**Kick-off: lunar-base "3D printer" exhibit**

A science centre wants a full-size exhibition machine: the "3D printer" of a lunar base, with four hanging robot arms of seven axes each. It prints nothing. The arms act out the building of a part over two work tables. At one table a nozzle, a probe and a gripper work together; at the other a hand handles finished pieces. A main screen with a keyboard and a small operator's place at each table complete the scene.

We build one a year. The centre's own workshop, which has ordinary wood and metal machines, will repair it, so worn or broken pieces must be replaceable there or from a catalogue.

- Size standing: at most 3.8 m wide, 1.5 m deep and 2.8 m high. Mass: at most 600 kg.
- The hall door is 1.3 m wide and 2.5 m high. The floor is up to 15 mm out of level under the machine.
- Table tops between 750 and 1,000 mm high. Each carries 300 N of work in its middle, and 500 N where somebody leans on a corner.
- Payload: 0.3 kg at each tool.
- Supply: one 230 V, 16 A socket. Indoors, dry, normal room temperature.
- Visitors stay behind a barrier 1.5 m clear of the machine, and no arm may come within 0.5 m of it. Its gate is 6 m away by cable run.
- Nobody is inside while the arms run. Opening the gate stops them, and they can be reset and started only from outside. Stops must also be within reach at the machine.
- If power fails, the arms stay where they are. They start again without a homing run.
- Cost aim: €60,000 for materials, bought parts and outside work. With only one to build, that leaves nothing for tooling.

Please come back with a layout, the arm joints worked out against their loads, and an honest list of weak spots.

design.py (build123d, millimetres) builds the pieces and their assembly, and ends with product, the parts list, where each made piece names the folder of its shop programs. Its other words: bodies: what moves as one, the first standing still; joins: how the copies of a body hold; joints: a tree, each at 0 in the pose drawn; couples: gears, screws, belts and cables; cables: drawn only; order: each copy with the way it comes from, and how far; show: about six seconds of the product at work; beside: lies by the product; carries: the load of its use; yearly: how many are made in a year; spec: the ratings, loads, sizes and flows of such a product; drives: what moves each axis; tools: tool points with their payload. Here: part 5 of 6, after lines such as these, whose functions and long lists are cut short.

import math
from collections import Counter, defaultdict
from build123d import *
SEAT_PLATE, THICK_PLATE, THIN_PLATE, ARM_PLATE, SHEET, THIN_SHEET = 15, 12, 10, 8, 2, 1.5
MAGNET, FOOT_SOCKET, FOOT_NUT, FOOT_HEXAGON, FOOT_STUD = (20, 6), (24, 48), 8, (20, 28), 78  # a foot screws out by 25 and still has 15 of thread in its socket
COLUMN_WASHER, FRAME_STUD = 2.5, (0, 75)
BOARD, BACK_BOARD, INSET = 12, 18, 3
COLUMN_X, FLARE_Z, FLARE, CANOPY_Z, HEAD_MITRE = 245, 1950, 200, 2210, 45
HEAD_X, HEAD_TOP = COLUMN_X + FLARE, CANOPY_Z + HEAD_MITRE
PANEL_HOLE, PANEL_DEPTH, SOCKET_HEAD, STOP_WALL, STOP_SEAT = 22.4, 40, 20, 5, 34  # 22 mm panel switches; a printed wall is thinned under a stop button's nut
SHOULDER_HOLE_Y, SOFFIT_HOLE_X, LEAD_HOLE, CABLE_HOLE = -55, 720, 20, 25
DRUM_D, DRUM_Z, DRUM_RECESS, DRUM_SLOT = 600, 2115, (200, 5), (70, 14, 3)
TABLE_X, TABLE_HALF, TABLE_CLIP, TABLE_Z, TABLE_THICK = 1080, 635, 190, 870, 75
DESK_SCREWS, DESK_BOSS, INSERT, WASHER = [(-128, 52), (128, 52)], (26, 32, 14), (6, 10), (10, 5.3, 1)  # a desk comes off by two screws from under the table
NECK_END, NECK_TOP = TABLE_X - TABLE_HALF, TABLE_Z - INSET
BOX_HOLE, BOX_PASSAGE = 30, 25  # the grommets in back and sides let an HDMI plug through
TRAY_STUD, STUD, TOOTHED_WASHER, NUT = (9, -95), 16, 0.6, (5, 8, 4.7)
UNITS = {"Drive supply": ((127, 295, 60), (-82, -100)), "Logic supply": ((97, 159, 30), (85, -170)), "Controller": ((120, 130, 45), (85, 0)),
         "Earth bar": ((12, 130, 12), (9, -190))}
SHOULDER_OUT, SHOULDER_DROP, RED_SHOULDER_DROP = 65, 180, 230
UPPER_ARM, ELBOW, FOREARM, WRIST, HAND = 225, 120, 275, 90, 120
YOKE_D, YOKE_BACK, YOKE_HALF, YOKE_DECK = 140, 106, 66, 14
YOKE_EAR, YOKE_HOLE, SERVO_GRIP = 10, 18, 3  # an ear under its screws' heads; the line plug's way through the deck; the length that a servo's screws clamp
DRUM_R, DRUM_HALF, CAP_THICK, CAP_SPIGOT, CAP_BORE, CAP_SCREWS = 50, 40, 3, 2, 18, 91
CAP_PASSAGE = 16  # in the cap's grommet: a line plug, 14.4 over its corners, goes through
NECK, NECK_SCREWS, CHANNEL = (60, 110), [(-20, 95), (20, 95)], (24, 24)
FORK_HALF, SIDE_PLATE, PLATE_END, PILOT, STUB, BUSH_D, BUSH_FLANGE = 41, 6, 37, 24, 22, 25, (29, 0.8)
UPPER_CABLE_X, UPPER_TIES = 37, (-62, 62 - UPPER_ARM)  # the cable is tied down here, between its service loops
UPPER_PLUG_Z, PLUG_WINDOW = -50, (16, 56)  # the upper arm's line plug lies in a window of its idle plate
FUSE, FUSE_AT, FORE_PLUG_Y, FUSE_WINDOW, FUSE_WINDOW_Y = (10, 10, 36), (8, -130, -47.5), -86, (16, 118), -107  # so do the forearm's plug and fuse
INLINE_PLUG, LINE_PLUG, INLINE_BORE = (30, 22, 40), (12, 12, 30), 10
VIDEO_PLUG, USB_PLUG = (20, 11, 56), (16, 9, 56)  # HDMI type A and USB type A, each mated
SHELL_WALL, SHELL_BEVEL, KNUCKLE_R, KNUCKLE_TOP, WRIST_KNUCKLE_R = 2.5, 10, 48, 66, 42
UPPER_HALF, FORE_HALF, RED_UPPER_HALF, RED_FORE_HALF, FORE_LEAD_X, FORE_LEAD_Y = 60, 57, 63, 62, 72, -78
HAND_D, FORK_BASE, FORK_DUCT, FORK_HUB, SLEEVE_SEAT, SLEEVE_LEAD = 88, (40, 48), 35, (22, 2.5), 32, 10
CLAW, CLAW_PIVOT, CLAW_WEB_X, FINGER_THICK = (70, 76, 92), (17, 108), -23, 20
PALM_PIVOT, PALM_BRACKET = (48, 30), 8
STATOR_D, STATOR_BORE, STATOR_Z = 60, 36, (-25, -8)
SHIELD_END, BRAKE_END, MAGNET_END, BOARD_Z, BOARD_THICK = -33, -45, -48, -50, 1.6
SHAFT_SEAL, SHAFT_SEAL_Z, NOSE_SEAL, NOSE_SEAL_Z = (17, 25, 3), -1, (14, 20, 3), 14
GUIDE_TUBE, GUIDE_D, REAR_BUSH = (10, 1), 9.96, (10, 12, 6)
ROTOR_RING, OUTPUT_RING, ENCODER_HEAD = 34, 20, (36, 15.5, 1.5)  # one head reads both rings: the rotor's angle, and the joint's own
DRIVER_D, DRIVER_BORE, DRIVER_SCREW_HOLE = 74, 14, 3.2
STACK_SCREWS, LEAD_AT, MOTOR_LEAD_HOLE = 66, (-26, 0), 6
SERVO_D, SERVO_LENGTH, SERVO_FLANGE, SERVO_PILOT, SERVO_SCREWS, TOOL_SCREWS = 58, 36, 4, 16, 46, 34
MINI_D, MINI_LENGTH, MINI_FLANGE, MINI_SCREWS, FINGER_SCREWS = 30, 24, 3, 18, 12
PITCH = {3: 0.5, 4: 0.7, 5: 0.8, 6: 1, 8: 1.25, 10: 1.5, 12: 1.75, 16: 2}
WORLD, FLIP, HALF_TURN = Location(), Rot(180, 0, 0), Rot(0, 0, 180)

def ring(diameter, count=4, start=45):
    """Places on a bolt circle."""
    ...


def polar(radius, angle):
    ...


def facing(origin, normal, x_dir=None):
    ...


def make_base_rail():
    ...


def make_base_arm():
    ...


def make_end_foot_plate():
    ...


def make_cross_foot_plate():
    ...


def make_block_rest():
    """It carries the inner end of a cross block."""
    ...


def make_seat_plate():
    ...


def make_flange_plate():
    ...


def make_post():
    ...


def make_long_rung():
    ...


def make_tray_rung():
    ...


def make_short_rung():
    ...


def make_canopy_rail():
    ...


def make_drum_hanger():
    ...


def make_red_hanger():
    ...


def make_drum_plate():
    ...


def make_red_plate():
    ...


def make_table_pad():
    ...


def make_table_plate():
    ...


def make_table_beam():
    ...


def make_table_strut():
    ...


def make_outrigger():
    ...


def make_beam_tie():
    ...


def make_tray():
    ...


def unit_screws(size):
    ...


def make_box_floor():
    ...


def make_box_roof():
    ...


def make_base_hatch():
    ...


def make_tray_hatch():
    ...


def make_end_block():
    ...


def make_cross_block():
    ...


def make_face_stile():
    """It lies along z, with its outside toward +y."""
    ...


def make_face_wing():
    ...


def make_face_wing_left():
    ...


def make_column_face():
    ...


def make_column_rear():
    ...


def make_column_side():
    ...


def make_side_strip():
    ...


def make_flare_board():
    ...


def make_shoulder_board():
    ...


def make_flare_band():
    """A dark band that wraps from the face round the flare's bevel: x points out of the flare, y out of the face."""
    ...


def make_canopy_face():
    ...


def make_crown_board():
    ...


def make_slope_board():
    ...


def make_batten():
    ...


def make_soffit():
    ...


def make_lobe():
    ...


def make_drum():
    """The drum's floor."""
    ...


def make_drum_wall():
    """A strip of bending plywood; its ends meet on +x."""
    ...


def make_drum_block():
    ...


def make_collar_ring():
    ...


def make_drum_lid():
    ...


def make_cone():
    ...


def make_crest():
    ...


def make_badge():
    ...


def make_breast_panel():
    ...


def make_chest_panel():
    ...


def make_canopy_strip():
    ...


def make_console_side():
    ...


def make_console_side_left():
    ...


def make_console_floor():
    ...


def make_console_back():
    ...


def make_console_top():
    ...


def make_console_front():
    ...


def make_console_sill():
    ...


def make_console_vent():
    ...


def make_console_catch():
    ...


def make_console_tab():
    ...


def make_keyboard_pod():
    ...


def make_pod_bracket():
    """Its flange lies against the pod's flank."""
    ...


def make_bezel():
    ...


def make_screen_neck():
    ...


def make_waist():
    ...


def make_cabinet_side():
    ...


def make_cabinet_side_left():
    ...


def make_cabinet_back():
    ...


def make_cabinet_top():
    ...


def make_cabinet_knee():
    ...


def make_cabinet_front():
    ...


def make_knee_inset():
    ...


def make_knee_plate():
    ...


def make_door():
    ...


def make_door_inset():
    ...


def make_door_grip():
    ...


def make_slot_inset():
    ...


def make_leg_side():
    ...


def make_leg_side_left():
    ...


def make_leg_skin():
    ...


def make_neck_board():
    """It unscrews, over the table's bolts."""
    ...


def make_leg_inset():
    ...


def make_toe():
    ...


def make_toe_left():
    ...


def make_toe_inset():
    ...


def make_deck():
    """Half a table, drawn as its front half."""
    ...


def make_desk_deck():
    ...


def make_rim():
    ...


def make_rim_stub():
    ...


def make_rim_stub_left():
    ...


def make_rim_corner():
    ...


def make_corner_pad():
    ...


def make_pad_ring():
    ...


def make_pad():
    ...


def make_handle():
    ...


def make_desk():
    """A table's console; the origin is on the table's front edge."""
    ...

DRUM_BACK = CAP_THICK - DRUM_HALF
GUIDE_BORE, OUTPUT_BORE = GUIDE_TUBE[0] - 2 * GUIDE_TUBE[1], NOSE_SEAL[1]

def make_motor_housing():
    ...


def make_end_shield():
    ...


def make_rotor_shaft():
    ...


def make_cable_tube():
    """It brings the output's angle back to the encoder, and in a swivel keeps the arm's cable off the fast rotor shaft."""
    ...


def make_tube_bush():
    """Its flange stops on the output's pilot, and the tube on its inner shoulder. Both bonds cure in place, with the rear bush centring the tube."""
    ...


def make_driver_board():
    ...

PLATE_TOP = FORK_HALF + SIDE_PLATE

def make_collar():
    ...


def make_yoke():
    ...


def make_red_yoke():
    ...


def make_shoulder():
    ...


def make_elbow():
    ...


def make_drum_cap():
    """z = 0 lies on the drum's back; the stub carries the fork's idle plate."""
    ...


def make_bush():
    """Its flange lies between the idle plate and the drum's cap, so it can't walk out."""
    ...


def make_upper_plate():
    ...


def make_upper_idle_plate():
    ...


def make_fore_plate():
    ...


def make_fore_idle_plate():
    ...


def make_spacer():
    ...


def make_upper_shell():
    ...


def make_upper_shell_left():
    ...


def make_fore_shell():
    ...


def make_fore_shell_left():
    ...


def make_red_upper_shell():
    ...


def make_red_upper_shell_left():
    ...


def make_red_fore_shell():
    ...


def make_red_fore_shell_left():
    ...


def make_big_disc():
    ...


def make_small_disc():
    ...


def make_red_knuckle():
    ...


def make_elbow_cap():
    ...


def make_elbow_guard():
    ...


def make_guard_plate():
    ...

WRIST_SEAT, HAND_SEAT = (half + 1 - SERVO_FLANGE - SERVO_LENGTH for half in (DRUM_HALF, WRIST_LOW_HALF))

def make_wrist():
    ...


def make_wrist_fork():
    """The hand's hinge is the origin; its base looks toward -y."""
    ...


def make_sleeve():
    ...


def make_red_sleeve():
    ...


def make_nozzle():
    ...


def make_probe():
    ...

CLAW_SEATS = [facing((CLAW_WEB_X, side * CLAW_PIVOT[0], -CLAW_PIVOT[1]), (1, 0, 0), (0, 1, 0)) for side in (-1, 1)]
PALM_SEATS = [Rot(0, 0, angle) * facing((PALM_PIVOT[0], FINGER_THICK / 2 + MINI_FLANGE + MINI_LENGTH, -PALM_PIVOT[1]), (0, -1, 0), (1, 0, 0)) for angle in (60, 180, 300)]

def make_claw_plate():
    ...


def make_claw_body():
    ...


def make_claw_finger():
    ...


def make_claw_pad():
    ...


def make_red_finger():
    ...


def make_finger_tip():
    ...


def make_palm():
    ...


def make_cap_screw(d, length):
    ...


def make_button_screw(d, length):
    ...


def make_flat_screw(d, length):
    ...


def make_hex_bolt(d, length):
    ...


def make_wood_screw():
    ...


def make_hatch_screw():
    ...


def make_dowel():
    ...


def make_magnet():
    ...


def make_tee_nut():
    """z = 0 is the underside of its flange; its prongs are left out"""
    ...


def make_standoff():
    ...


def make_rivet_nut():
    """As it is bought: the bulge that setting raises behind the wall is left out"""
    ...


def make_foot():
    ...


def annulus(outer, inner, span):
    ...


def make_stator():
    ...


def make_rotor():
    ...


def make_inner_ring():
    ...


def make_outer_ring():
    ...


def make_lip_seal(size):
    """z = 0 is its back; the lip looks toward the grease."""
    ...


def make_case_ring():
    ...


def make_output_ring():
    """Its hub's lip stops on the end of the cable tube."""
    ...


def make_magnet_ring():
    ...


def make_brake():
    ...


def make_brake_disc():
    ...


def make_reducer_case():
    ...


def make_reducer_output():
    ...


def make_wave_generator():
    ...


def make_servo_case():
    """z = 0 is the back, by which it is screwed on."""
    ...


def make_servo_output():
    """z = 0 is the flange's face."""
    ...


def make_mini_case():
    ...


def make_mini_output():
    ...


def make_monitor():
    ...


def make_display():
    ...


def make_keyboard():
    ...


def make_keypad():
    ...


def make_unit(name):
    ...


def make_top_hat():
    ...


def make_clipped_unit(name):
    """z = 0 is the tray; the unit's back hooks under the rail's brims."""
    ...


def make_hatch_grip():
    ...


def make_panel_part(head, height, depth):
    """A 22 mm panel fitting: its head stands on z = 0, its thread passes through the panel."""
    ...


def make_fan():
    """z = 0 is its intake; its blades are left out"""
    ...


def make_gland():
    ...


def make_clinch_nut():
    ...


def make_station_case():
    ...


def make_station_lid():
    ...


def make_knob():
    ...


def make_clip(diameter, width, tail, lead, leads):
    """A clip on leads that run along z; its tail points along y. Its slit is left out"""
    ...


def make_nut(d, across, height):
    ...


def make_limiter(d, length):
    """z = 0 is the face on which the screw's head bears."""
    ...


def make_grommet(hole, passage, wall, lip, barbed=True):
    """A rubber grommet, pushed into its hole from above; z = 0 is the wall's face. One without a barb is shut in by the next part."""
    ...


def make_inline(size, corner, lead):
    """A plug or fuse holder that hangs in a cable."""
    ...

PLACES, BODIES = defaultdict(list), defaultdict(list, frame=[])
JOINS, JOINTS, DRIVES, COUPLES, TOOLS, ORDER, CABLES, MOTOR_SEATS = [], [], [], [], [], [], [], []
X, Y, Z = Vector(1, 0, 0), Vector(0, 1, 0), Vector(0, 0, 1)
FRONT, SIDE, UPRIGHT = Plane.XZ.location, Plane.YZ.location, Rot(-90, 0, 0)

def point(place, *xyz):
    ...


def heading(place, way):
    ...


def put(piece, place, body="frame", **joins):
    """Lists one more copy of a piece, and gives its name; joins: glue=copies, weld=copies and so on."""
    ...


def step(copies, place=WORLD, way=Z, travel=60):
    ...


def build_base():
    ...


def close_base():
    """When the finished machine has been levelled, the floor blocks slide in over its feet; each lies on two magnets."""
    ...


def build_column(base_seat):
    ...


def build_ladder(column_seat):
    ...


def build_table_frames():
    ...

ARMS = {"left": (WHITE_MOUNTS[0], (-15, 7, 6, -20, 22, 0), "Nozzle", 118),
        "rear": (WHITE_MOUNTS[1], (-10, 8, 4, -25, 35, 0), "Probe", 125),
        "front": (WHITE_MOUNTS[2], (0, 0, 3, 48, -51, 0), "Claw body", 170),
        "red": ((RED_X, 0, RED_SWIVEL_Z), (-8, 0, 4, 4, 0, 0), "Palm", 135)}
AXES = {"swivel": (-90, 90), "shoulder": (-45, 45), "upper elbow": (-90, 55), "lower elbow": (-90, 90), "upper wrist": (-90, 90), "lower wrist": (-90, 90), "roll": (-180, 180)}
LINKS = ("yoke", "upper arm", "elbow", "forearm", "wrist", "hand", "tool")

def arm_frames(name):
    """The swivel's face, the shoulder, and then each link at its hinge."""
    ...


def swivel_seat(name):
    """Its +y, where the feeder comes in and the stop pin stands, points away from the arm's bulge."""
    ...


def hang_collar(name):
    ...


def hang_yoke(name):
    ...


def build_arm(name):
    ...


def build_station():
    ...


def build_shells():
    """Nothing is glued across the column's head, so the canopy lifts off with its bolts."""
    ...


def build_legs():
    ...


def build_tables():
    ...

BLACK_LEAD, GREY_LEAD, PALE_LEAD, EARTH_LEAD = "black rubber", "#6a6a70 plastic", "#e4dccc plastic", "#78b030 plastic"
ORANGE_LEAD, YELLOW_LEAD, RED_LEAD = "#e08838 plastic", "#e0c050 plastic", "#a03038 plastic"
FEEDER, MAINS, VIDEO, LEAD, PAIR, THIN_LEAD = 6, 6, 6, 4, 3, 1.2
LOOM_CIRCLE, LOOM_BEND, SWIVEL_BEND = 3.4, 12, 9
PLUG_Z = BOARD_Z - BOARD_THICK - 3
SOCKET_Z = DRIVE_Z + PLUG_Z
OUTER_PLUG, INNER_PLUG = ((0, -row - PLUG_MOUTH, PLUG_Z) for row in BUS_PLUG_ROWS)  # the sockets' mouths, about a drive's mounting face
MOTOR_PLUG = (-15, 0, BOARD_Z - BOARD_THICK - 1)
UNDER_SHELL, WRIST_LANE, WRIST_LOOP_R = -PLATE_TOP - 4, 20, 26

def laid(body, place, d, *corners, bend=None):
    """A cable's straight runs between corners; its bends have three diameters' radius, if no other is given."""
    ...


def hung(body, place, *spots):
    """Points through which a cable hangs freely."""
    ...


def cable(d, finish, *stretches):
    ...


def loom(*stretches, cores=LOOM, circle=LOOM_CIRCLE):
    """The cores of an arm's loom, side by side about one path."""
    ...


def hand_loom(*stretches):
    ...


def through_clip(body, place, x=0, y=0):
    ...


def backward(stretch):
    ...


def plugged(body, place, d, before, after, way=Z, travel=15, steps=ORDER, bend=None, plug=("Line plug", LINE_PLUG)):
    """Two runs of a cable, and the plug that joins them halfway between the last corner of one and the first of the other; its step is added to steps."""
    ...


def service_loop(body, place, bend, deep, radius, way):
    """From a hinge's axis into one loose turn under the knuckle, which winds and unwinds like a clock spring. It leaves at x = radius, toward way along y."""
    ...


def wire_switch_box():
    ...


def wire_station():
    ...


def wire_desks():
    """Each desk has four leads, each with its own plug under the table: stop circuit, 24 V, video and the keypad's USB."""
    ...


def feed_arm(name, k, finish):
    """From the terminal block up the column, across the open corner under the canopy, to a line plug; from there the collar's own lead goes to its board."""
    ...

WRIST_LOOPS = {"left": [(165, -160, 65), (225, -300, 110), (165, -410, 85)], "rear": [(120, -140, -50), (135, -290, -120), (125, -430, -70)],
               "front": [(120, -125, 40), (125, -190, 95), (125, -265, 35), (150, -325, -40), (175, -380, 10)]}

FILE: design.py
def wire_yoke(name):
    """From the swivel's board through its tube to a line plug, and on down the shoulder's channel."""
    swivel, shoulder, *_ = arm_frames(name)
    to_board = [point(swivel.inverse() * shoulder, 0, y, SOCKET_Z) for y in (NECK[1] + 14, OUTER_PLUG[1])]
    hanging, rising = plugged(f"{name} yoke", swivel, FEEDER, [(0, 0, 0), (0, 0, -2 * YOKE_DECK)], to_board, -Z, 180, bend=LOOM_BEND)
    loom(laid("frame", swivel_seat(name), FEEDER, INNER_PLUG, (0, 0, PLUG_Z - 6), (0, 0, 0), bend=SWIVEL_BEND)[:-1], hanging)
    loom(rising)


def pigtail(housed_in, drum, driven, link, way):
    """A hinge's own lead, from its board through the cap into a service loop. Cap and idle plate are passed over its line plug."""
    return [*laid(housed_in, drum, FEEDER, (0, INNER_PLUG[1], SOCKET_Z), (0, 0, SOCKET_Z), (0, 0, -PLATE_TOP), bend=LOOM_BEND)[:-1],
            *service_loop(driven, link, LOOM_BEND, SOCKET_Z - 2 * LOOM_BEND, UPPER_CABLE_X, way)]


def wire_upper_arm(name):
    """The shoulder's and the upper elbow's pigtails meet on the idle plate; gives the plug's step."""
    _, shoulder, upper, elbow, *_ = arm_frames(name)
    (yoke_body, upper_body, elbow_body), steps = (f"{name} {link}" for link in LINKS[:3]), []
    high, low = ([(UPPER_CABLE_X, hinge_y, UNDER_SHELL), (UPPER_CABLE_X, tie, UPPER_PLUG_Z)] for hinge_y, tie in zip((0, -UPPER_ARM), UPPER_TIES))
    down, on = plugged(upper_body, upper, FEEDER, high, low[::-1], heading(upper, -Z), 20, steps, LOOM_BEND)
    loom(pigtail(yoke_body, shoulder, upper_body, upper, -1), down)
    loom(on, backward(pigtail(elbow_body, elbow * HALF_TURN, upper_body, upper * Pos(0, -UPPER_ARM), 1)))
    loom(laid(elbow_body, elbow, FEEDER, (0, -OUTER_PLUG[1], SOCKET_Z), (0, OUTER_PLUG[1] - ELBOW, SOCKET_Z)))
    return steps


def wire_forearm(name):
    """The lower elbow's pigtail is plugged to the hand's fused lead; gives the plug's step."""
    elbow, fore = arm_frames(name)[3:5]
    (elbow_body, fore_body), (x, y, z), steps = (f"{name} {link}" for link in LINKS[2:4]), FUSE_AT, []
    fuse = y + FUSE[2] / 2
    before = [(UPPER_CABLE_X, 0, UNDER_SHELL), (UPPER_CABLE_X, -22, UNDER_SHELL), (x, -48, UNDER_SHELL), (x, 2 * FORE_PLUG_Y - fuse, z)]
    down, on = plugged(fore_body, fore, FEEDER, before, [(x, fuse, z), (x, fuse - INLINE_BORE, z)], heading(fore, -Z), 20, steps, LOOM_BEND)
    loom(pigtail(elbow_body, elbow * Pos(0, -ELBOW), fore_body, fore, -1), down)
    cable(FEEDER, BLACK_LEAD, on)
    return steps


def wire_hand(name):
    """The same line behind the forearm's fuse, from servo to servo."""
    *_, fore, wrist, hand, tool = arm_frames(name)
    fore_body, wrist_body, hand_body, tool_body = (f"{name} {link}" for link in LINKS[3:])
    x, y, z = FUSE_AT
    fused, entry, seat_y = (x, y - FUSE[2] / 2 + INLINE_BORE, z), -FORK_BASE[1] - SLEEVE_LEAD, -FORK_BASE[1] - SLEEVE_SEAT
    lane = [(WRIST_LANE, -150, UNDER_SHELL), (WRIST_LANE, 50 - FOREARM, UNDER_SHELL), (WRIST_LOOP_R, 20 - FOREARM, UNDER_SHELL), (WRIST_LOOP_R, -FOREARM, UNDER_SHELL)]
    into_wrist = [*backward(service_loop(fore_body, fore * Pos(0, -FOREARM), 3 * PAIR, UNDER_SHELL, WRIST_LOOP_R, 1)),
                  *laid(wrist_body, wrist, PAIR, (0, 0, -34), (0, 0, -26), (9, 0, -8), (9, 0, WRIST_SEAT))]

    def outside(side):
        """A white arm's loop from the forearm's hole to the roll servo."""
        loop = hung(fore_body, fore, *((px - 5 * side, py, pz) for px, py, pz in WRIST_LOOPS[name]))
        if name == "left":
            loop[:1] = through_clip(fore_body, fore * LOOP_CLIP, -side * LOOP_LEADS / 2)
        return [*loop, *laid(hand_body, hand, PAIR, (HAND_D / 2 + 6, entry, 2 * side), (8, entry, 2 * side), (8, seat_y, 2 * side))]

    if name in WRIST_LOOPS:  # out to the roll servo, and back to the wrist
        out, back = FORE_LEAD_Y - 2, FORE_LEAD_Y + 2
        cable(PAIR, ORANGE_LEAD, laid(fore_body, fore, PAIR, fused, (x, y - 29, z), (x, y - 29, -20), (44, out, 0), (FORE_LEAD_X, out, 0)), outside(1))
        cable(PAIR, PALE_LEAD, backward(outside(-1)), laid(fore_body, fore, PAIR, (FORE_LEAD_X, back, 0), (48, back, 0), (48, back, UNDER_SHELL), *lane), into_wrist)
    else:  # to the wrist, and on through the lower wrist's hollow shaft and the fork
        cable(PAIR, BLACK_LEAD, laid(fore_body, fore, PAIR, fused, (x, y - 24, z), (x, y - 33, UNDER_SHELL), *lane[1:]), into_wrist)
        hand_loom(laid(wrist_body, wrist, PAIR, (0, 4.5 - WRIST, HAND_SEAT + 2), (0, -WRIST, 0)),
                  laid(hand_body, hand, PAIR, (0, 0, 15), (0, 0, FORK_DUCT), (0, entry, FORK_DUCT), (0, entry, 8), (0, seat_y, 8)))
    groove = HAND_SEAT - PAIR
    cable(PAIR, BLACK_LEAD, laid(wrist_body, wrist, PAIR, (0, -9, WRIST_SEAT), (0, -9, groove), (0, 16 - WRIST, groove), (0, 9 - WRIST, HAND_SEAT)))
    seats = {"front": CLAW_SEATS, "red": PALM_SEATS}.get(name, [])
    way = Y if name == "front" else -X

    def socket_of(seat, along):
        """A finger servo's socket, and a point in front of it."""
        return [point(seat, *(way * (MINI_D / 2 + gap) + Z * along)) for gap in (0, 14)]

    if seats:
        back = SERVO_LENGTH + SERVO_FLANGE
        hand_loom(laid(hand_body, tool, PAIR, (-15.5, 0, back), (-15.5, 0, back + 12), (2.5, 0, back + 12), (2.5, 0, back - 6)),
                  laid(tool_body, tool, PAIR, (0, 0, 0), (0, 0, -PALM_PIVOT[1]), *socket_of(seats[0], 18)[::-1]))
    for seat, following in zip(seats, seats[1:]):
        cable(PAIR, BLACK_LEAD, laid(tool_body, tool, PAIR, *socket_of(seat, 6), *socket_of(following, 18)[::-1]))


def wire_motor(body, seat):
    """The three phases and the brake's two leads, to pins 1, 3 and 5, and 4 and 6, of the board's motor plug."""
    for pin, finish, angle in ((1, RED_LEAD, 288), (3, YELLOW_LEAD, 216), (5, BLACK_LEAD, 144), (4, GREY_LEAD, 0), (6, GREY_LEAD, 72)):
        x, y, _ = Vector(*LEAD_AT) + Vector(*polar(1.3, angle))
        start = laid(body, seat, THIN_LEAD, (x, y, STATOR_Z[0]), (x, y, BRAKE_END))[:1] if pin % 2 else hung(body, seat, (x + 4, 2.5 * y, BRAKE_END), (x + 2, 1.5 * y, BRAKE_END - 2))
        cable(THIN_LEAD, finish, start, laid(body, seat, THIN_LEAD, (x, y, BOARD_Z + 0.5), (x, y, MOTOR_PLUG[2] - 2), (MOTOR_PLUG[0], 2 * pin - 7, MOTOR_PLUG[2])))


def dress():
    left, front, red = (arm_frames(name) for name in ("left", "front", "red"))
    level = CANOPY_Z - 30
    into_plug, out_of_plug = (laid("frame", Pos(*SWAG_PLUG), LEAD, (start, 0, 0), (start + 12, 0, 0)) for start in (-22, 10))
    cable(LEAD, ORANGE_LEAD, laid("frame", WORLD, LEAD, *((x, SHOULDER_HOLE_Y, level) for x in (HEAD_X - BOARD, HEAD_X + 8))),
          hung("frame", WORLD, (540, -85, 2110), (580, -80, 2050), (600, -75, 1985)), into_plug)
    cable(LEAD, ORANGE_LEAD, out_of_plug, hung("frame", WORLD, *SWAG_RISE))
    cable(PAIR, ORANGE_LEAD, hung("frame", WORLD, (HEAD_X, -80, level), (470, -50, 2110), (450, -30, 1990), (400, -30, 1985), (345, -30, 2050)))
    cable(PAIR, GREY_LEAD, hung("frame", WORLD, (HEAD_X, 20, level), (500, 20, 2070), (470, 40, 1940), (380, 60, 1860), (COLUMN_X, 80, 1880)))
    for y in (0, 25):
        cable(PAIR, RED_LEAD, hung("frame", WORLD, (COLUMN_X, 104 + y / 5, 1160 - 2 * y), (280, 160 + y, 1010), (350, 175 + y, 915), (NECK_END + 20, 185 + y, TABLE_Z)))
    for x, finish in ((0, ORANGE_LEAD), (6, PALE_LEAD)):
        cable(LEAD, finish, hung("left upper arm", left[2], (-KNUCKLE_R, x, -48), (-80, 8, -52), (-92 + x, -80, -66), (-60 + x, -205, -98), (-36, -335, -112)))
        cable(LEAD, finish, hung("red yoke", red[1], (20, 140 - x, -YOKE_HALF), (40, 110, -105), (90 + x, -18, -150), (130 + x, -177, -182)),
              hung("frame", WORLD, (-732, 20, 1560 - 3 * x), (-660, 20, 1500 - 3 * x), (-460, 40, 1530), (-COLUMN_X, 104, 1600 + 3 * x)))
        cable(LEAD, finish, hung("front yoke", front[1], (YOKE_BACK - SHOULDER_OUT, 108, x - 58), (85, 92, -48), (112, 45, x - 5), (125, -20, 22 + x)),
              hung("front upper arm", front[2], (142, -62, 5 + x), (126, -52, x - 20)))
    cable(LEAD, GREY_LEAD, hung("front upper arm", front[2], (125, -48, 22), (146, -85, 30), (152, -135, 0), (146, -90, -30), (127, -60, -26)))
    cable(LEAD, PALE_LEAD, hung("left upper arm", left[2], (40, 34, 46), (90, 58, 64), (150, 25, 70), (122, -60, 46)))
    cable(LEAD, PALE_LEAD, hung("left upper arm", left[2], (-12, -70, -46), (-45, -120, -62), (-64, -195, -60), (-KNUCKLE_R, -UPPER_ARM, -48)))
    cable(LEAD, PALE_LEAD, hung("red yoke", red[1], (-26, 160, YOKE_HALF), (-40, 130, 92), (-55, 30, 102)), through_clip("red yoke", red[1] * LEAD_TAG),
          hung("red upper arm", red[2], (10, -135, RED_UPPER_HALF)))
    cable(LEAD, ORANGE_LEAD, hung("front yoke", front[1], (20, 112, -YOKE_HALF), (45, 100, -85)), laid("front yoke", front[1], LEAD, *(Vector(YOKE_PLUG) + Y * y for y in (22, 10))))
    cable(PAIR, ORANGE_LEAD, hung("left hand", left[6], (36, -20, -24), (64, -26, -24)), laid("left hand", left[6], PAIR, *(Vector(HAND_PLUG) + Y * y for y in (22, 10))))
    clips = [put("Swag clip", SWAG_CLIP), put("Loop clip", left[4] * LOOP_CLIP, "left forearm"), put("Lead tag", red[1] * LEAD_TAG, "red yoke")]
    ORDER.extend([step([put("Inline plug", Pos(*SWAG_PLUG) * Rot(0, 90, 0)), put("Inline plug", front[1] * Pos(*YOKE_PLUG) * UPRIGHT, "front yoke")], WORLD, -Y, 30),
                  step(put("Inline plug", left[6] * Pos(*HAND_PLUG) * UPRIGHT, "left hand"), left[6], X, 30), step(clips, WORLD, -Y, 20)])


SWAG_PLUG, YOKE_PLUG, HAND_PLUG = (660, -70, 1935), (70, 45, -112), (84, -80, -24)
SWAG_RISE = [(715, -40, 1965), (755, 25, 2040), (805, 70, DRUM_Z)]  # behind the left yoke and outside its sweep, the swag ends on the drum's floor
CLIP, SWAG_LEADS, LOOP_LEADS = 16, ring(10, 3, 0), 8
SWAG_CLIP, LOOP_CLIP, LEAD_TAG = facing((565, SHOULDER_HOLE_Y, 2062), X, Y), facing(WRIST_LOOPS["left"][0], (5, -8, 4), (8, 5, 0)), facing((-38, -60, 92), (2, -6, -1), (6, 2, 0))


# ======================================================================== The whole, in the order of its assembly

build_ladder(build_column(build_base()))
build_table_frames()
for number, (arm_name, colour) in enumerate(zip(("front", "left", "rear", "red"), (PALE_LEAD, ORANGE_LEAD, PALE_LEAD, BLACK_LEAD))):
    hang_collar(arm_name)
    feed_arm(arm_name, number, colour)
build_shells()
build_legs()
build_tables()
wire_switch_box()
wire_desks()
for arm_name in ARMS:
    hang_yoke(arm_name)
    wire_yoke(arm_name)
for arm_name in ARMS:
    build_arm(arm_name)
    wire_hand(arm_name)
for motor_body, motor_seat in MOTOR_SEATS:
    wire_motor(motor_body, motor_seat)
dress()
close_base()
build_station()
wire_station()


# ======================================================================== The work: lift the tools, swing and reach out, work, come back

def pose(name, swivel, shoulder, upper_elbow, lower_elbow, upper_wrist, roll):
    """The lower wrist keeps the tool's lean as it was."""
    angles = (swivel, shoulder, upper_elbow, lower_elbow, upper_wrist, -(shoulder + upper_elbow + lower_elbow + upper_wrist), roll)
    return {f"{name} {axis}": angle for axis, angle in zip(AXES, angles)}


def grip(claw, fingers):
    return {**{f"claw finger {k}": claw for k in (1, 2)}, **{f"red finger {k}": fingers for k in (1, 2, 3)}}


SHOW = [{"move": {**pose("left", -10, -15, -5, 30, 15, 45), **pose("rear", 10, 22, 5, -30, -20, -45), **pose("front", 10, 22, 5, -30, -20, 60), **pose("red", -20, 22, 5, -30, -20, 60),
                  **grip(0, 35)}, "seconds": 1.6},
        {"move": {**pose("left", -40, -28, -15, 50, 25, 90), **pose("rear", -20, 40, 20, -60, -35, -90), **pose("front", 40, 40, 20, -60, -35, 130), **pose("red", -50, 40, 20, -60, -35, 130),
                  **grip(-25, 35)}, "seconds": 1.6},
        {"move": {**pose("left", -20, -12, 0, 22, 0, 45), **pose("rear", -10, 20, 0, -28, -5, -45), **pose("front", 25, 20, 0, -28, -5, 65), **pose("red", -30, 20, 0, -28, -5, 65),
                  **grip(12, 0)}, "seconds": 1.6},
        {"move": {**{axis: 0 for name in ARMS for axis in pose(name, *[0] * 6)}, **grip(0, 0)}, "seconds": 1.6}]

# ======================================================================== Materials and finishes

STEEL, ALU, PLY, PINE, ABS, NYLON, RUBBER = "mild steel S235", "aluminium 6061-T6", "plywood", "pine", "ABS", "PA12", "rubber NBR"
WHITE, IVORY, PALE, SILVER, GREY = "#dcdad2 paint", "#cfc8b4 paint", "#e8e7e4 paint", "#a4a6aa paint", "#8c8c94 paint"
SLATE, CHARCOAL, DARK, BLACK = "#74737b paint", "#5c5a62 paint", "#3a393f paint", "#1e1e24 paint"
YELLOW, RED, COPPER = "#e8b828 paint", "#b83440 paint", "#d8a088 paint"
MOTOR = "frameless brushless motor 60 mm, 48 V 100 W, 0.5 N m, 5 A peak"
REDUCER = "strain wave reducer size 20, 100:1, flat, with crossed roller bearing and seal"
BRAKE = "spring-applied brake 48 V 6 W, 0.6 N m"
SERVO = "hollow servo actuator 58 mm, 48 V 40 W, 100:1, 7 N m, with driver, brake and absolute encoder"
MINI = "geared servo actuator 30 mm, 48 V 6 W, 1 N m, with driver and encoder"


def made(folder, material, finish):
    return {"folder": folder, "material": material, "finish": finish}


def bought(name, material, finish, grams, tapped_holes=()):
    return {"bought": name, "material": material, "finish": finish, "grams": grams, "threads": list(tapped_holes)}


def thread(size, start, end, male=False, pitch=None):
    return {"male": male, "d": size, "pitch": pitch or PITCH[size], "from": list(start), "to": list(end)}


def threads(size, points, start, end):
    return [thread(size, (x, y, start), (x, y, end)) for x, y in points]


def unit(name, sold_as, grams):
    return bought(sold_as, "plastic", "#9a9ca0 plastic", grams, threads(4, unit_screws(UNITS[name][0]), 0, 8))


def clip_on(sold_as, grams):
    return bought(f"{sold_as}, for 35 mm rail", "plastic", "#9a9ca0 plastic", grams)


def copies(piece, shape):
    return [place * shape for place in PLACES[piece]]


PANEL_THREAD = [thread(22, (0, 0, 0), (0, 0, -12), True, 1.5)]

if __name__ == "__main__":
    assembly = Compound(children=[
        *copies("Base rail", make_base_rail()),  # Base rail
        *copies("Base arm", make_base_arm()),  # Base arm
        *copies("End foot plate", make_end_foot_plate()),  # End foot plate
        *copies("Cross foot plate", make_cross_foot_plate()),  # Cross foot plate
        *copies("Block rest", make_block_rest()),  # Block rest
        *copies("Seat plate", make_seat_plate()),  # Seat plate
        *copies("Flange plate", make_flange_plate()),  # Flange plate
        *copies("Post", make_post()),  # Post
        *copies("Long rung", make_long_rung()),  # Long rung
        *copies("Tray rung", make_tray_rung()),  # Tray rung
        *copies("Short rung", make_short_rung()),  # Short rung
        *copies("Canopy rail", make_canopy_rail()),  # Canopy rail
        *copies("Drum hanger", make_drum_hanger()),  # Drum hanger
        *copies("Red hanger", make_red_hanger()),  # Red hanger
        *copies("Drum plate", make_drum_plate()),  # Drum plate
        *copies("Red plate", make_red_plate()),  # Red plate
        *copies("Table pad", make_table_pad()),  # Table pad
        *copies("Table plate", make_table_plate()),  # Table plate
        *copies("Table beam", make_table_beam()),  # Table beam
        *copies("Table strut", make_table_strut()),  # Table strut
        *copies("Outrigger", make_outrigger()),  # Outrigger
        *copies("Beam tie", make_beam_tie()),  # Beam tie
        *copies("End block", make_end_block()),  # End block
        *copies("Cross block", make_cross_block()),  # Cross block
        *copies("Tray", make_tray()),  # Tray
        *copies("Box floor", make_box_floor()),  # Box floor
        *copies("Box roof", make_box_roof()),  # Box roof
        *copies("Pod bracket", make_pod_bracket()),  # Pod bracket
        *copies("Base hatch", make_base_hatch()),  # Base hatch
        *copies("Tray hatch", make_tray_hatch()),  # Tray hatch
        *copies("Handle", make_handle()),  # Handle
        *copies("Column face", make_column_face()),  # Column face
        *copies("Column rear", make_column_rear()),  # Column rear
        *copies("Face stile", make_face_stile()),  # Face stile
        *copies("Face wing", make_face_wing()),  # Face wing
        *copies("Face wing left", make_face_wing_left()),  # Face wing left
        *copies("Column side", make_column_side()),  # Column side
        *copies("Flare board", make_flare_board()),  # Flare board
        *copies("Shoulder board", make_shoulder_board()),  # Shoulder board
        *copies("Canopy face", make_canopy_face()),  # Canopy face
        *copies("Crown board", make_crown_board()),  # Crown board
        *copies("Slope board", make_slope_board()),  # Slope board
        *copies("Batten", make_batten()),  # Batten
        *copies("Soffit", make_soffit()),  # Soffit
        *copies("Drum", make_drum()),  # Drum
        *copies("Drum wall", make_drum_wall()),  # Drum wall
        *copies("Drum block", make_drum_block()),  # Drum block
        *copies("Drum lid", make_drum_lid()),  # Drum lid

        *copies("Leg side", make_leg_side()),  # Leg side
        *copies("Leg side left", make_leg_side_left()),  # Leg side left
        *copies("Leg skin", make_leg_skin()),  # Leg skin
        *copies("Neck board", make_neck_board()),  # Neck board
        *copies("Toe", make_toe()),  # Toe
        *copies("Toe left", make_toe_left()),  # Toe left
        *copies("Cabinet side", make_cabinet_side()),  # Cabinet side
        *copies("Cabinet side left", make_cabinet_side_left()),  # Cabinet side left
        *copies("Cabinet back", make_cabinet_back()),  # Cabinet back
        *copies("Cabinet top", make_cabinet_top()),  # Cabinet top
        *copies("Cabinet knee", make_cabinet_knee()),  # Cabinet knee
        *copies("Cabinet front", make_cabinet_front()),  # Cabinet front
        *copies("Console side", make_console_side()),  # Console side
        *copies("Console side left", make_console_side_left()),  # Console side left
        *copies("Console floor", make_console_floor()),  # Console floor
        *copies("Console back", make_console_back()),  # Console back
        *copies("Console top", make_console_top()),  # Console top
        *copies("Console sill", make_console_sill()),  # Console sill
        *copies("Door", make_door()),  # Door
        *copies("Deck", make_deck()),  # Deck
        *copies("Desk deck", make_desk_deck()),  # Desk deck
        *copies("Rim", make_rim()),  # Rim
        *copies("Rim stub", make_rim_stub()),  # Rim stub
        *copies("Rim stub left", make_rim_stub_left()),  # Rim stub left
        *copies("Rim corner", make_rim_corner()),  # Rim corner
        *copies("Corner pad", make_corner_pad()),  # Corner pad
        *copies("Console front", make_console_front()),  # Console front
        *copies("Bezel", make_bezel()),  # Bezel
        *copies("Door grip", make_door_grip()),  # Door grip
        *copies("Pad", make_pad()),  # Pad
        *copies("Crest", make_crest()),  # Crest
        *copies("Breast panel", make_breast_panel()),  # Breast panel
        *copies("Chest panel", make_chest_panel()),  # Chest panel
        *copies("Canopy strip", make_canopy_strip()),  # Canopy strip
        *copies("Side strip", make_side_strip()),  # Side strip
        *copies("Leg inset", make_leg_inset()),  # Leg inset
        *copies("Toe inset", make_toe_inset()),  # Toe inset
        *copies("Door inset", make_door_inset()),  # Door inset
        *copies("Slot inset", make_slot_inset()),  # Slot inset
        *copies("Console vent", make_console_vent()),  # Console vent
        *copies("Knee inset", make_knee_inset()),  # Knee inset
        *copies("Collar ring", make_collar_ring()),  # Collar ring
        *copies("Badge", make_badge()),  # Badge
        *copies("Knee plate", make_knee_plate()),  # Knee plate
        *copies("Pad ring", make_pad_ring()),  # Pad ring
        *copies("Guard plate", make_guard_plate()),  # Guard plate
        *copies("Lobe", make_lobe()),  # Lobe
        *copies("Keyboard pod", make_keyboard_pod()),  # Keyboard pod
        *copies("Console tab", make_console_tab()),  # Console tab
        *copies("Cone", make_cone()),  # Cone
        *copies("Console catch", make_console_catch()),  # Console catch
        *copies("Flare band", make_flare_band()),  # Flare band
        *copies("Screen neck", make_screen_neck()),  # Screen neck
        *copies("Waist", make_waist()),  # Waist
        *copies("Desk", make_desk()),  # Desk
        *copies("Collar", make_collar()),  # Collar
        *copies("Shoulder", make_shoulder()),  # Shoulder
        *copies("Elbow", make_elbow()),  # Elbow
        *copies("Red shoulder", make_shoulder()),  # Red shoulder
        *copies("Motor housing", make_motor_housing()),  # Motor housing
        *copies("End shield", make_end_shield()),  # End shield
        *copies("Drum cap", make_drum_cap()),  # Drum cap
        *copies("Upper plate", make_upper_plate()),  # Upper plate
        *copies("Upper idle plate", make_upper_idle_plate()),  # Upper idle plate
        *copies("Fore plate", make_fore_plate()),  # Fore plate
        *copies("Fore idle plate", make_fore_idle_plate()),  # Fore idle plate
        *copies("Claw plate", make_claw_plate()),  # Claw plate
        *copies("Spacer", make_spacer()),  # Spacer
        *copies("Rotor shaft", make_rotor_shaft()),  # Rotor shaft
        *copies("Bush", make_bush()),  # Bush
        *copies("Cable tube", make_cable_tube()),  # Cable tube
        *copies("Tube bush", make_tube_bush()),  # Tube bush
        *copies("Driver board", make_driver_board()),  # Driver board
        *copies("Yoke", make_yoke()),  # Yoke
        *copies("Upper shell", make_upper_shell()),  # Upper shell
        *copies("Upper shell left", make_upper_shell_left()),  # Upper shell left
        *copies("Fore shell", make_fore_shell()),  # Fore shell
        *copies("Fore shell left", make_fore_shell_left()),  # Fore shell left
        *copies("Wrist fork", make_wrist_fork()),  # Wrist fork
        *copies("Claw body", make_claw_body()),  # Claw body
        *copies("Big disc", make_big_disc()),  # Big disc
        *copies("Small disc", make_small_disc()),  # Small disc
        *copies("Elbow cap", make_elbow_cap()),  # Elbow cap
        *copies("Sleeve", make_sleeve()),  # Sleeve
        *copies("Wrist", make_wrist()),  # Wrist
        *copies("Red knuckle", make_red_knuckle()),  # Red knuckle
        *copies("Claw finger", make_claw_finger()),  # Claw finger
        *copies("Red yoke", make_red_yoke()),  # Red yoke
        *copies("Red upper shell", make_red_upper_shell()),  # Red upper shell
        *copies("Red upper shell left", make_red_upper_shell_left()),  # Red upper shell left
        *copies("Red fore shell", make_red_fore_shell()),  # Red fore shell
        *copies("Red fore shell left", make_red_fore_shell_left()),  # Red fore shell left
        *copies("Red big disc", make_big_disc()),  # Red big disc
        *copies("Red small disc", make_small_disc()),  # Red small disc
        *copies("Red sleeve", make_red_sleeve()),  # Red sleeve
        *copies("Elbow guard", make_elbow_guard()),  # Elbow guard
        *copies("Palm", make_palm()),  # Palm
        *copies("Red finger", make_red_finger()),  # Red finger
        *copies("Nozzle", make_nozzle()),  # Nozzle
        *copies("Probe", make_probe()),  # Probe
        *copies("Claw pad", make_claw_pad()),  # Claw pad
        *copies("Finger tip", make_finger_tip()),  # Finger tip
        *copies("Cap screw M3x45", make_cap_screw(3, 45)),  # Cap screw M3x45
        *copies("Cap screw M4x12", make_cap_screw(4, 12)),  # Cap screw M4x12
        *copies("Cap screw M4x14", make_cap_screw(4, 14)),  # Cap screw M4x14
        *copies("Cap screw M4x25", make_cap_screw(4, 25)),  # Cap screw M4x25
        *copies("Cap screw M5x14", make_cap_screw(5, 14)),  # Cap screw M5x14
        *copies("Cap screw M5x22", make_cap_screw(5, 22)),  # Cap screw M5x22
        *copies("Cap screw M6x20", make_cap_screw(6, 20)),  # Cap screw M6x20
        *copies("Cap screw M8x20", make_cap_screw(8, 20)),  # Cap screw M8x20
        *copies("Button screw M3x8", make_button_screw(3, 8)),  # Button screw M3x8
        *copies("Button screw M3x25", make_button_screw(3, 25)),  # Button screw M3x25
        *copies("Button screw M3x30", make_button_screw(3, 30)),  # Button screw M3x30
        *copies("Button screw M4x8", make_button_screw(4, 8)),  # Button screw M4x8
        *copies("Button screw M4x35", make_button_screw(4, 35)),  # Button screw M4x35
        *copies("Button screw M5x10", make_button_screw(5, 10)),  # Button screw M5x10
        *copies("Button screw M5x16", make_button_screw(5, 16)),  # Button screw M5x16
        *copies("Button screw M5x25", make_button_screw(5, 25)),  # Button screw M5x25
        *copies("Button screw M5x50", make_button_screw(5, 50)),  # Button screw M5x50
        *copies("Flat screw M3x8", make_flat_screw(3, 8)),  # Flat screw M3x8
        *copies("Flat screw M5x25", make_flat_screw(5, 25)),  # Flat screw M5x25
        *copies("Flat screw M5x35", make_flat_screw(5, 35)),  # Flat screw M5x35
        *copies("Hex bolt M10x20", make_hex_bolt(10, 20)),  # Hex bolt M10x20
        *copies("Hex bolt M12x25", make_hex_bolt(12, 25)),  # Hex bolt M12x25
        *copies("Wood screw", make_wood_screw()),  # Wood screw
        *copies("Hatch screw", make_hatch_screw()),  # Hatch screw
        *copies("Dowel", make_dowel()),  # Dowel
        *copies("Levelling foot", make_foot()),  # Levelling foot
        *copies("Stator", make_stator()),  # Stator
        *copies("Rotor", make_rotor()),  # Rotor
        *copies("Bearing inner ring", make_inner_ring()),  # Bearing inner ring
        *copies("Bearing outer ring", make_outer_ring()),  # Bearing outer ring
        *copies("Brake", make_brake()),  # Brake
        *copies("Brake disc", make_brake_disc()),  # Brake disc
        *copies("Magnet ring", make_magnet_ring()),  # Magnet ring
        *copies("Output ring", make_output_ring()),  # Output ring
        *copies("Encoder head", annulus(*ENCODER_HEAD[:2], (BOARD_Z, BOARD_Z + ENCODER_HEAD[2]))),  # Encoder head
        *copies("Rear bush", annulus(REAR_BUSH[1] + 0.04, REAR_BUSH[0], (0, REAR_BUSH[2]))),  # Rear bush
        *copies("Shaft seal", make_lip_seal(SHAFT_SEAL)),  # Shaft seal
        *copies("Nose seal", make_lip_seal(NOSE_SEAL)),  # Nose seal
        *copies("Case O-ring", make_case_ring()),  # Case O-ring
        *copies("Reducer case", make_reducer_case()),  # Reducer case
        *copies("Reducer output", make_reducer_output()),  # Reducer output
        *copies("Wave generator", make_wave_generator()),  # Wave generator
        *copies("Servo case", make_servo_case()),  # Servo case
        *copies("Servo output", make_servo_output()),  # Servo output
        *copies("Finger servo case", make_mini_case()),  # Finger servo case
        *copies("Finger servo output", make_mini_output()),  # Finger servo output
        *copies("Monitor", make_monitor()),  # Monitor
        *copies("Display", make_display()),  # Display
        *copies("Keypad", make_keypad()),  # Keypad
        *copies("Keyboard", make_keyboard()),  # Keyboard
        *copies("Drive supply", make_unit("Drive supply")),  # Drive supply
        *copies("Logic supply", make_unit("Logic supply")),  # Logic supply
        *copies("Controller", make_unit("Controller")),  # Controller
        *copies("Earth bar", make_unit("Earth bar")),  # Earth bar
        *copies("Fan", make_fan()),  # Fan
        *copies("Breaker", make_clipped_unit("Breaker")),  # Breaker
        *copies("Contactor", make_clipped_unit("Contactor")),  # Contactor
        *copies("Safety relay", make_clipped_unit("Safety relay")),  # Safety relay
        *copies("Terminal block", make_clipped_unit("Terminal block")),  # Terminal block
        *copies("Top-hat rail", make_top_hat()),  # Top-hat rail
        *copies("Mains inlet", make_panel_part(32, 16, PANEL_DEPTH)),  # Mains inlet
        *copies("Isolator", make_panel_part(34, 30, PANEL_DEPTH)),  # Isolator
        *copies("Reset button", make_panel_part(30, 18, PANEL_DEPTH)),  # Reset button
        *copies("Stop button", make_panel_part(40, 34, PANEL_DEPTH)),  # Stop button
        *copies("Gate socket", make_panel_part(30, SOCKET_HEAD, PANEL_DEPTH)),  # Gate socket
        *copies("Station socket", make_panel_part(30, SOCKET_HEAD, PANEL_DEPTH)),  # Station socket
        *copies("Start button", make_panel_part(30, 16, PANEL_DEPTH)),  # Start button
        *copies("Station case", make_station_case()),  # Station case
        *copies("Station lid", make_station_lid()),  # Station lid
        *copies("Gland", make_gland()),  # Gland
        *copies("Gland nut", make_nut(12, 17, 5)),  # Gland nut
        *copies("Clinch nut", make_clinch_nut()),  # Clinch nut
        *copies("Fan nut", make_nut(4, 7, 3.2)),  # Fan nut
        *copies("Insert", annulus(INSERT[0], 5, (-INSERT[1], 0))),  # Insert
        *copies("Washer M5", annulus(*WASHER[:2], (0, WASHER[2]))),  # Washer M5
        *copies("Knob", make_knob()),  # Knob
        *copies("Swag clip", make_clip(20, CLIP, 35, FEEDER, SWAG_LEADS)),  # Swag clip
        *copies("Loop clip", make_clip(14, CLIP, 4, PAIR, ring(LOOP_LEADS, 2, 0))),  # Loop clip
        *copies("Lead tag", make_clip(7, CLIP, 45, LEAD, [(0, 0)])),  # Lead tag
        *copies("Hatch grip", make_hatch_grip()),  # Hatch grip
        *copies("Earth screw", make_button_screw(5, STUD)),  # Earth screw
        *copies("Earth nut", make_nut(*NUT)),  # Earth nut
        *copies("Rail nut", make_nut(*NUT)),  # Rail nut
        *copies("Panel nut", make_nut(22, 27, 5)),  # Panel nut
        *copies("Inline plug", make_inline(INLINE_PLUG, 4, LEAD)),  # Inline plug
        *copies("Line plug", make_inline(LINE_PLUG, 2, FEEDER)),  # Line plug
        *copies("Video plug", make_inline(VIDEO_PLUG, 2, VIDEO)),  # Video plug
        *copies("USB plug", make_inline(USB_PLUG, 2, LEAD)),  # USB plug
        *copies("Wrist fuse", make_inline(FUSE, 2, FEEDER)),  # Wrist fuse
        *copies("Toothed washer", annulus(*WASHER[:2], (0, TOOTHED_WASHER))),  # Toothed washer
        *copies("Limiter M3x3", make_limiter(3, SERVO_GRIP)),  # Limiter M3x3
        *copies("Limiter M3x20", make_limiter(3, FINGER_THICK)),  # Limiter M3x20
        *copies("Limiter M3x40", make_limiter(3, FORK_BASE[1] - FORK_BASE[0] + SLEEVE_SEAT)),  # Limiter M3x40
        *copies("Limiter M4", make_limiter(4, SIDE_PLATE)),  # Limiter M4
        *copies("Limiter M5", make_limiter(5, YOKE_DECK)),  # Limiter M5
        *copies("Limiter M6", make_limiter(6, YOKE_EAR)),  # Limiter M6
        *copies("Feeder grommet", make_grommet(LEAD_HOLE, 16, BOARD, 3)),  # Feeder grommet
        *copies("Cap grommet", make_grommet(CAP_BORE, CAP_PASSAGE, PLATE_TOP + DRUM_BACK - 1.5, 1.2)),  # Cap grommet
        *copies("Board grommet", make_grommet(DRIVER_BORE, GUIDE_BORE - 1, BOARD_THICK, 1)),  # Board grommet
        *copies("Lead grommet", make_grommet(MOTOR_LEAD_HOLE + 0.04, 4, 7, 0.8, False)),  # Lead grommet
        *copies("Tray grommet", make_grommet(BOX_HOLE, BOX_PASSAGE, THIN_SHEET, 3)),  # Tray grommet
        *copies("Plate grommet", make_grommet(LEAD_HOLE, 16, ARM_PLATE, 3)),  # Plate grommet
        *copies("Rivet nut", make_rivet_nut()),  # Rivet nut
        *copies("Tee nut", make_tee_nut()),  # Tee nut
        *copies("Foot nut", make_nut(16, FOOT_SOCKET[0], FOOT_NUT)),  # Foot nut
        *copies("Foot socket", make_nut(16, *FOOT_SOCKET)),  # Foot socket
        *copies("Magnet", make_magnet()),  # Magnet
        *copies("Standoff", make_standoff()),  # Standoff
        *copies("Washer M12", annulus(24, 13, (0, COLUMN_WASHER))),  # Washer M12
        *copies("Frame earth screw", make_button_screw(5, 10)),  # Frame earth screw
        *copies("Board spacer", annulus(6, DRIVER_SCREW_HOLE, (BOARD_Z, BRAKE_END))),  # Board spacer
    ])

product = {
    "name": "Lunar base 3D printer with four hanging arms",
    "yearly": 1,
    "pieces": {
        "Base rail": made("base_rail", STEEL, BLACK),
        "Base arm": made("base_arm", STEEL, BLACK),
        "End foot plate": made("end_foot_plate", STEEL, BLACK),
        "Cross foot plate": made("cross_foot_plate", STEEL, BLACK),
        "Block rest": made("block_rest", STEEL, BLACK),
        "Seat plate": made("seat_plate", STEEL, BLACK),
        "Flange plate": made("flange_plate", STEEL, BLACK),
        "Post": made("post", STEEL, BLACK),
        "Long rung": made("long_rung", STEEL, BLACK),
        "Tray rung": made("tray_rung", STEEL, BLACK),
        "Short rung": made("short_rung", STEEL, BLACK),
        "Canopy rail": made("canopy_rail", STEEL, BLACK),
        "Drum hanger": made("drum_hanger", STEEL, BLACK),
        "Red hanger": made("red_hanger", STEEL, BLACK),
        "Drum plate": made("drum_plate", STEEL, BLACK),
        "Red plate": made("red_plate", STEEL, BLACK),
        "Table pad": made("table_pad", STEEL, BLACK),
        "Table plate": made("table_plate", STEEL, BLACK),
        "Table beam": made("table_beam", STEEL, BLACK),
        "Table strut": made("table_strut", STEEL, BLACK),
        "Outrigger": made("outrigger", STEEL, BLACK),
        "Beam tie": made("beam_tie", STEEL, BLACK),
        "End block": made("end_block", STEEL, BLACK),
        "Cross block": made("cross_block", STEEL, BLACK),
        "Tray": made("tray", STEEL, "zinc steel"),
        "Box floor": made("box_floor", STEEL, "zinc steel"),
        "Box roof": made("box_roof", STEEL, "zinc steel"),
        "Pod bracket": made("pod_bracket", STEEL, "zinc steel"),
        "Base hatch": made("base_hatch", STEEL, GREY),
        "Tray hatch": made("tray_hatch", STEEL, GREY),
        "Handle": made("handle", STEEL, YELLOW),
        "Column face": made("column_face", PLY, WHITE),
        "Column rear": made("column_rear", PLY, WHITE),
        "Face stile": made("face_stile", PINE, WHITE),
        "Face wing": made("face_wing", PLY, WHITE),
        "Face wing left": made("face_wing_left", PLY, WHITE),
        "Column side": made("column_side", PLY, WHITE),
        "Flare board": made("flare_board", PLY, WHITE),
        "Shoulder board": made("shoulder_board", PLY, WHITE),
        "Canopy face": made("canopy_face", PLY, WHITE),
        "Crown board": made("crown_board", PLY, WHITE),
        "Slope board": made("slope_board", PLY, WHITE),
        "Batten": made("batten", PINE, "pine"),
        "Soffit": made("soffit", PLY, WHITE),
        "Drum": made("drum", PLY, WHITE),
        "Drum wall": made("drum_wall", PLY, WHITE),
        "Drum block": made("drum_block", PLY, "plywood"),
        "Drum lid": made("drum_lid", PLY, WHITE),
        "Leg side": made("leg_side", PLY, WHITE),
        "Leg side left": made("leg_side_left", PLY, WHITE),
        "Leg skin": made("leg_skin", PLY, WHITE),
        "Neck board": made("neck_board", PLY, WHITE),
        "Toe": made("toe", PLY, WHITE),
        "Toe left": made("toe_left", PLY, WHITE),
        "Cabinet side": made("cabinet_side", PLY, WHITE),
        "Cabinet side left": made("cabinet_side_left", PLY, WHITE),
        "Cabinet back": made("cabinet_back", PLY, WHITE),
        "Cabinet top": made("cabinet_top", PLY, WHITE),
        "Cabinet knee": made("cabinet_knee", PLY, WHITE),
        "Cabinet front": made("cabinet_front", PLY, WHITE),
        "Console side": made("console_side", PLY, IVORY),
        "Console side left": made("console_side_left", PLY, IVORY),
        "Console floor": made("console_floor", PLY, IVORY),
        "Console back": made("console_back", PLY, IVORY),
        "Console top": made("console_top", PLY, IVORY),
        "Console sill": made("console_sill", PLY, IVORY),
        "Door": made("door", PLY, IVORY),
        "Deck": made("deck", PLY, IVORY),
        "Desk deck": made("desk_deck", PLY, IVORY),
        "Rim": made("rim", PINE, IVORY),
        "Rim stub": made("rim_stub", PINE, IVORY),
        "Rim stub left": made("rim_stub_left", PINE, IVORY),
        "Rim corner": made("rim_corner", PINE, IVORY),
        "Corner pad": made("corner_pad", PLY, IVORY),
        "Console front": made("console_front", PLY, PALE),
        "Bezel": made("bezel", PLY, GREY),
        "Door grip": made("door_grip", PLY, GREY),
        "Pad": made("pad", PLY, SLATE),
        "Crest": made("crest", ABS, CHARCOAL),
        "Breast panel": made("breast_panel", ABS, CHARCOAL),
        "Chest panel": made("chest_panel", ABS, CHARCOAL),
        "Canopy strip": made("canopy_strip", ABS, CHARCOAL),
        "Side strip": made("side_strip", ABS, CHARCOAL),
        "Leg inset": made("leg_inset", ABS, CHARCOAL),
        "Toe inset": made("toe_inset", ABS, CHARCOAL),
        "Door inset": made("door_inset", ABS, CHARCOAL),
        "Slot inset": made("slot_inset", ABS, CHARCOAL),
        "Console vent": made("console_vent", ABS, GREY),
        "Knee inset": made("knee_inset", ABS, GREY),
        "Collar ring": made("collar_ring", ABS, GREY),
        "Badge": made("badge", ABS, PALE),
        "Knee plate": made("knee_plate", ABS, PALE),
        "Pad ring": made("pad_ring", ABS, PALE),
        "Guard plate": made("guard_plate", ABS, PALE),
        "Lobe": made("lobe", NYLON, WHITE),
        "Keyboard pod": made("keyboard_pod", NYLON, WHITE),
        "Console tab": made("console_tab", NYLON, WHITE),
        "Cone": made("cone", NYLON, GREY),
        "Console catch": made("console_catch", NYLON, GREY),
        "Flare band": made("flare_band", NYLON, DARK),
        "Screen neck": made("screen_neck", NYLON, DARK),
        "Waist": made("waist", NYLON, DARK),
        "Desk": made("desk", NYLON, DARK),
        "Collar": made("collar", ALU, SILVER),
        "Shoulder": made("shoulder", ALU, SILVER),
        "Elbow": made("elbow", ALU, SILVER),
        "Red shoulder": made("shoulder", ALU, RED),
        "Motor housing": made("motor_housing", ALU, "aluminium"),
        "End shield": made("end_shield", ALU, "aluminium"),
        "Drum cap": made("drum_cap", ALU, "aluminium"),
        "Upper plate": made("upper_plate", ALU, "aluminium"),
        "Upper idle plate": made("upper_idle_plate", ALU, "aluminium"),
        "Fore plate": made("fore_plate", ALU, "aluminium"),
        "Fore idle plate": made("fore_idle_plate", ALU, "aluminium"),
        "Claw plate": made("claw_plate", ALU, "aluminium"),
        "Spacer": made("spacer", ALU, "aluminium"),
        "Rotor shaft": made("rotor_shaft", "steel C45", "steel"),
        "Bush": made("bush", "acetal (POM)", "white plastic"),
        "Cable tube": made("cable_tube", "stainless steel 304", "stainless steel"),
        "Tube bush": made("tube_bush", ALU, "aluminium"),
        "Driver board": made("driver_board", "FR4", "green plastic"),
        "Yoke": made("yoke", NYLON, YELLOW),
        "Upper shell": made("upper_shell", NYLON, PALE),
        "Upper shell left": made("upper_shell_left", NYLON, PALE),
        "Fore shell": made("fore_shell", NYLON, PALE),
        "Fore shell left": made("fore_shell_left", NYLON, PALE),
        "Wrist fork": made("wrist_fork", NYLON, PALE),
        "Claw body": made("claw_body", NYLON, PALE),
        "Big disc": made("big_disc", NYLON, DARK),
        "Small disc": made("small_disc", NYLON, DARK),
        "Elbow cap": made("elbow_cap", NYLON, DARK),
        "Sleeve": made("sleeve", NYLON, DARK),
        "Wrist": made("wrist", NYLON, SILVER),
        "Red knuckle": made("red_knuckle", NYLON, SILVER),
        "Claw finger": made("claw_finger", NYLON, BLACK),
        "Red yoke": made("red_yoke", NYLON, RED),
        "Red upper shell": made("red_upper_shell", NYLON, RED),
        "Red upper shell left": made("red_upper_shell_left", NYLON, RED),
        "Red fore shell": made("red_fore_shell", NYLON, RED),
        "Red fore shell left": made("red_fore_shell_left", NYLON, RED),
        "Red big disc": made("big_disc", NYLON, RED),
        "Red small disc": made("small_disc", NYLON, RED),
        "Red sleeve": made("red_sleeve", NYLON, RED),
        "Elbow guard": made("elbow_guard", NYLON, RED),
        "Palm": made("palm", NYLON, RED),
        "Red finger": made("red_finger", NYLON, RED),
        "Nozzle": made("nozzle", NYLON, COPPER),
        "Probe": made("probe", NYLON, PALE),
        "Claw pad": made("claw_pad", RUBBER, "black rubber"),
        "Finger tip": made("finger_tip", RUBBER, "black rubber"),
        "Cap screw M3x45": {"bought": "ISO4762 M3x45"},
        "Cap screw M4x12": {"bought": "ISO4762 M4x12"},
        "Cap screw M4x14": {"bought": "ISO4762 M4x14"},
        "Cap screw M4x25": {"bought": "ISO4762 M4x25"},
        "Cap screw M5x14": {"bought": "ISO4762 M5x14"},
        "Cap screw M5x22": {"bought": "ISO4762 M5x22"},
        "Cap screw M6x20": {"bought": "ISO4762 M6x20"},
        "Cap screw M8x20": {"bought": "ISO4762 M8x20"},
        "Button screw M3x8": {"bought": "ISO7380 M3x8"},
        "Button screw M3x25": {"bought": "ISO7380 M3x25"},
        "Button screw M3x30": {"bought": "ISO7380 M3x30"},
        "Button screw M4x8": {"bought": "ISO7380 M4x8"},
        "Button screw M4x35": {"bought": "ISO7380 M4x35"},
        "Button screw M5x10": {"bought": "ISO7380 M5x10"},
        "Button screw M5x16": {"bought": "ISO7380 M5x16"},
        "Button screw M5x25": {"bought": "ISO7380 M5x25"},
        "Button screw M5x50": {"bought": "ISO7380 M5x50"},
        "Flat screw M3x8": {"bought": "ISO10642 M3x8"},
        "Flat screw M5x25": {"bought": "ISO10642 M5x25"},
        "Flat screw M5x35": {"bought": "ISO10642 M5x35"},
        "Hex bolt M10x20": {"bought": "ISO4017 M10x20"},
        "Hex bolt M12x25": {"bought": "ISO4017 M12x25"},
        "Wood screw": {"bought": "WOOD 4x25"},
        "Hatch screw": {"bought": "TAPPING 4.2x13"},
        "Dowel": {"bought": "ISO2338 10x20"},
        "Levelling foot": bought("levelling foot M16, 80 mm pad", "steel", "black plastic", 380, [thread(16, (0, 0, FOOT_HEXAGON[1]), (0, 0, FOOT_STUD), True)]),
        "Stator": bought(MOTOR, "steel", "copper", 170),
        "Rotor": bought(MOTOR, "steel", "blackened steel", 60),
        "Bearing inner ring": {"bought": "BEARING 6803"},
        "Bearing outer ring": {"bought": "BEARING 6803"},
        "Brake": bought(BRAKE, "steel", "blackened steel", 230),
        "Brake disc": bought(BRAKE, "steel", "steel", 30),
        "Magnet ring": bought("encoder ring magnet 34 mm on a hub, bore 14, absolute track", "aluminium", "nickel", 9),
        "Output ring": bought("encoder ring magnet 20 mm on a lipped hub, bore 10, absolute track", "steel", "nickel", 5),
        "Encoder head": bought("dual absolute encoder read head 36 mm, 3.3 V, SPI, 17 bit", "FR4", "green plastic", 3),
        "Rear bush": bought("dry-running polymer plain bush 10 x 12 x 6", "acetal (POM)", "#d8c878 plastic", 0.3),
        "Shaft seal": bought("radial shaft lip seal 17 x 25 x 3, NBR", RUBBER, "black rubber", 2),
        "Nose seal": bought("radial shaft lip seal 14 x 20 x 3, NBR", RUBBER, "black rubber", 1.4),
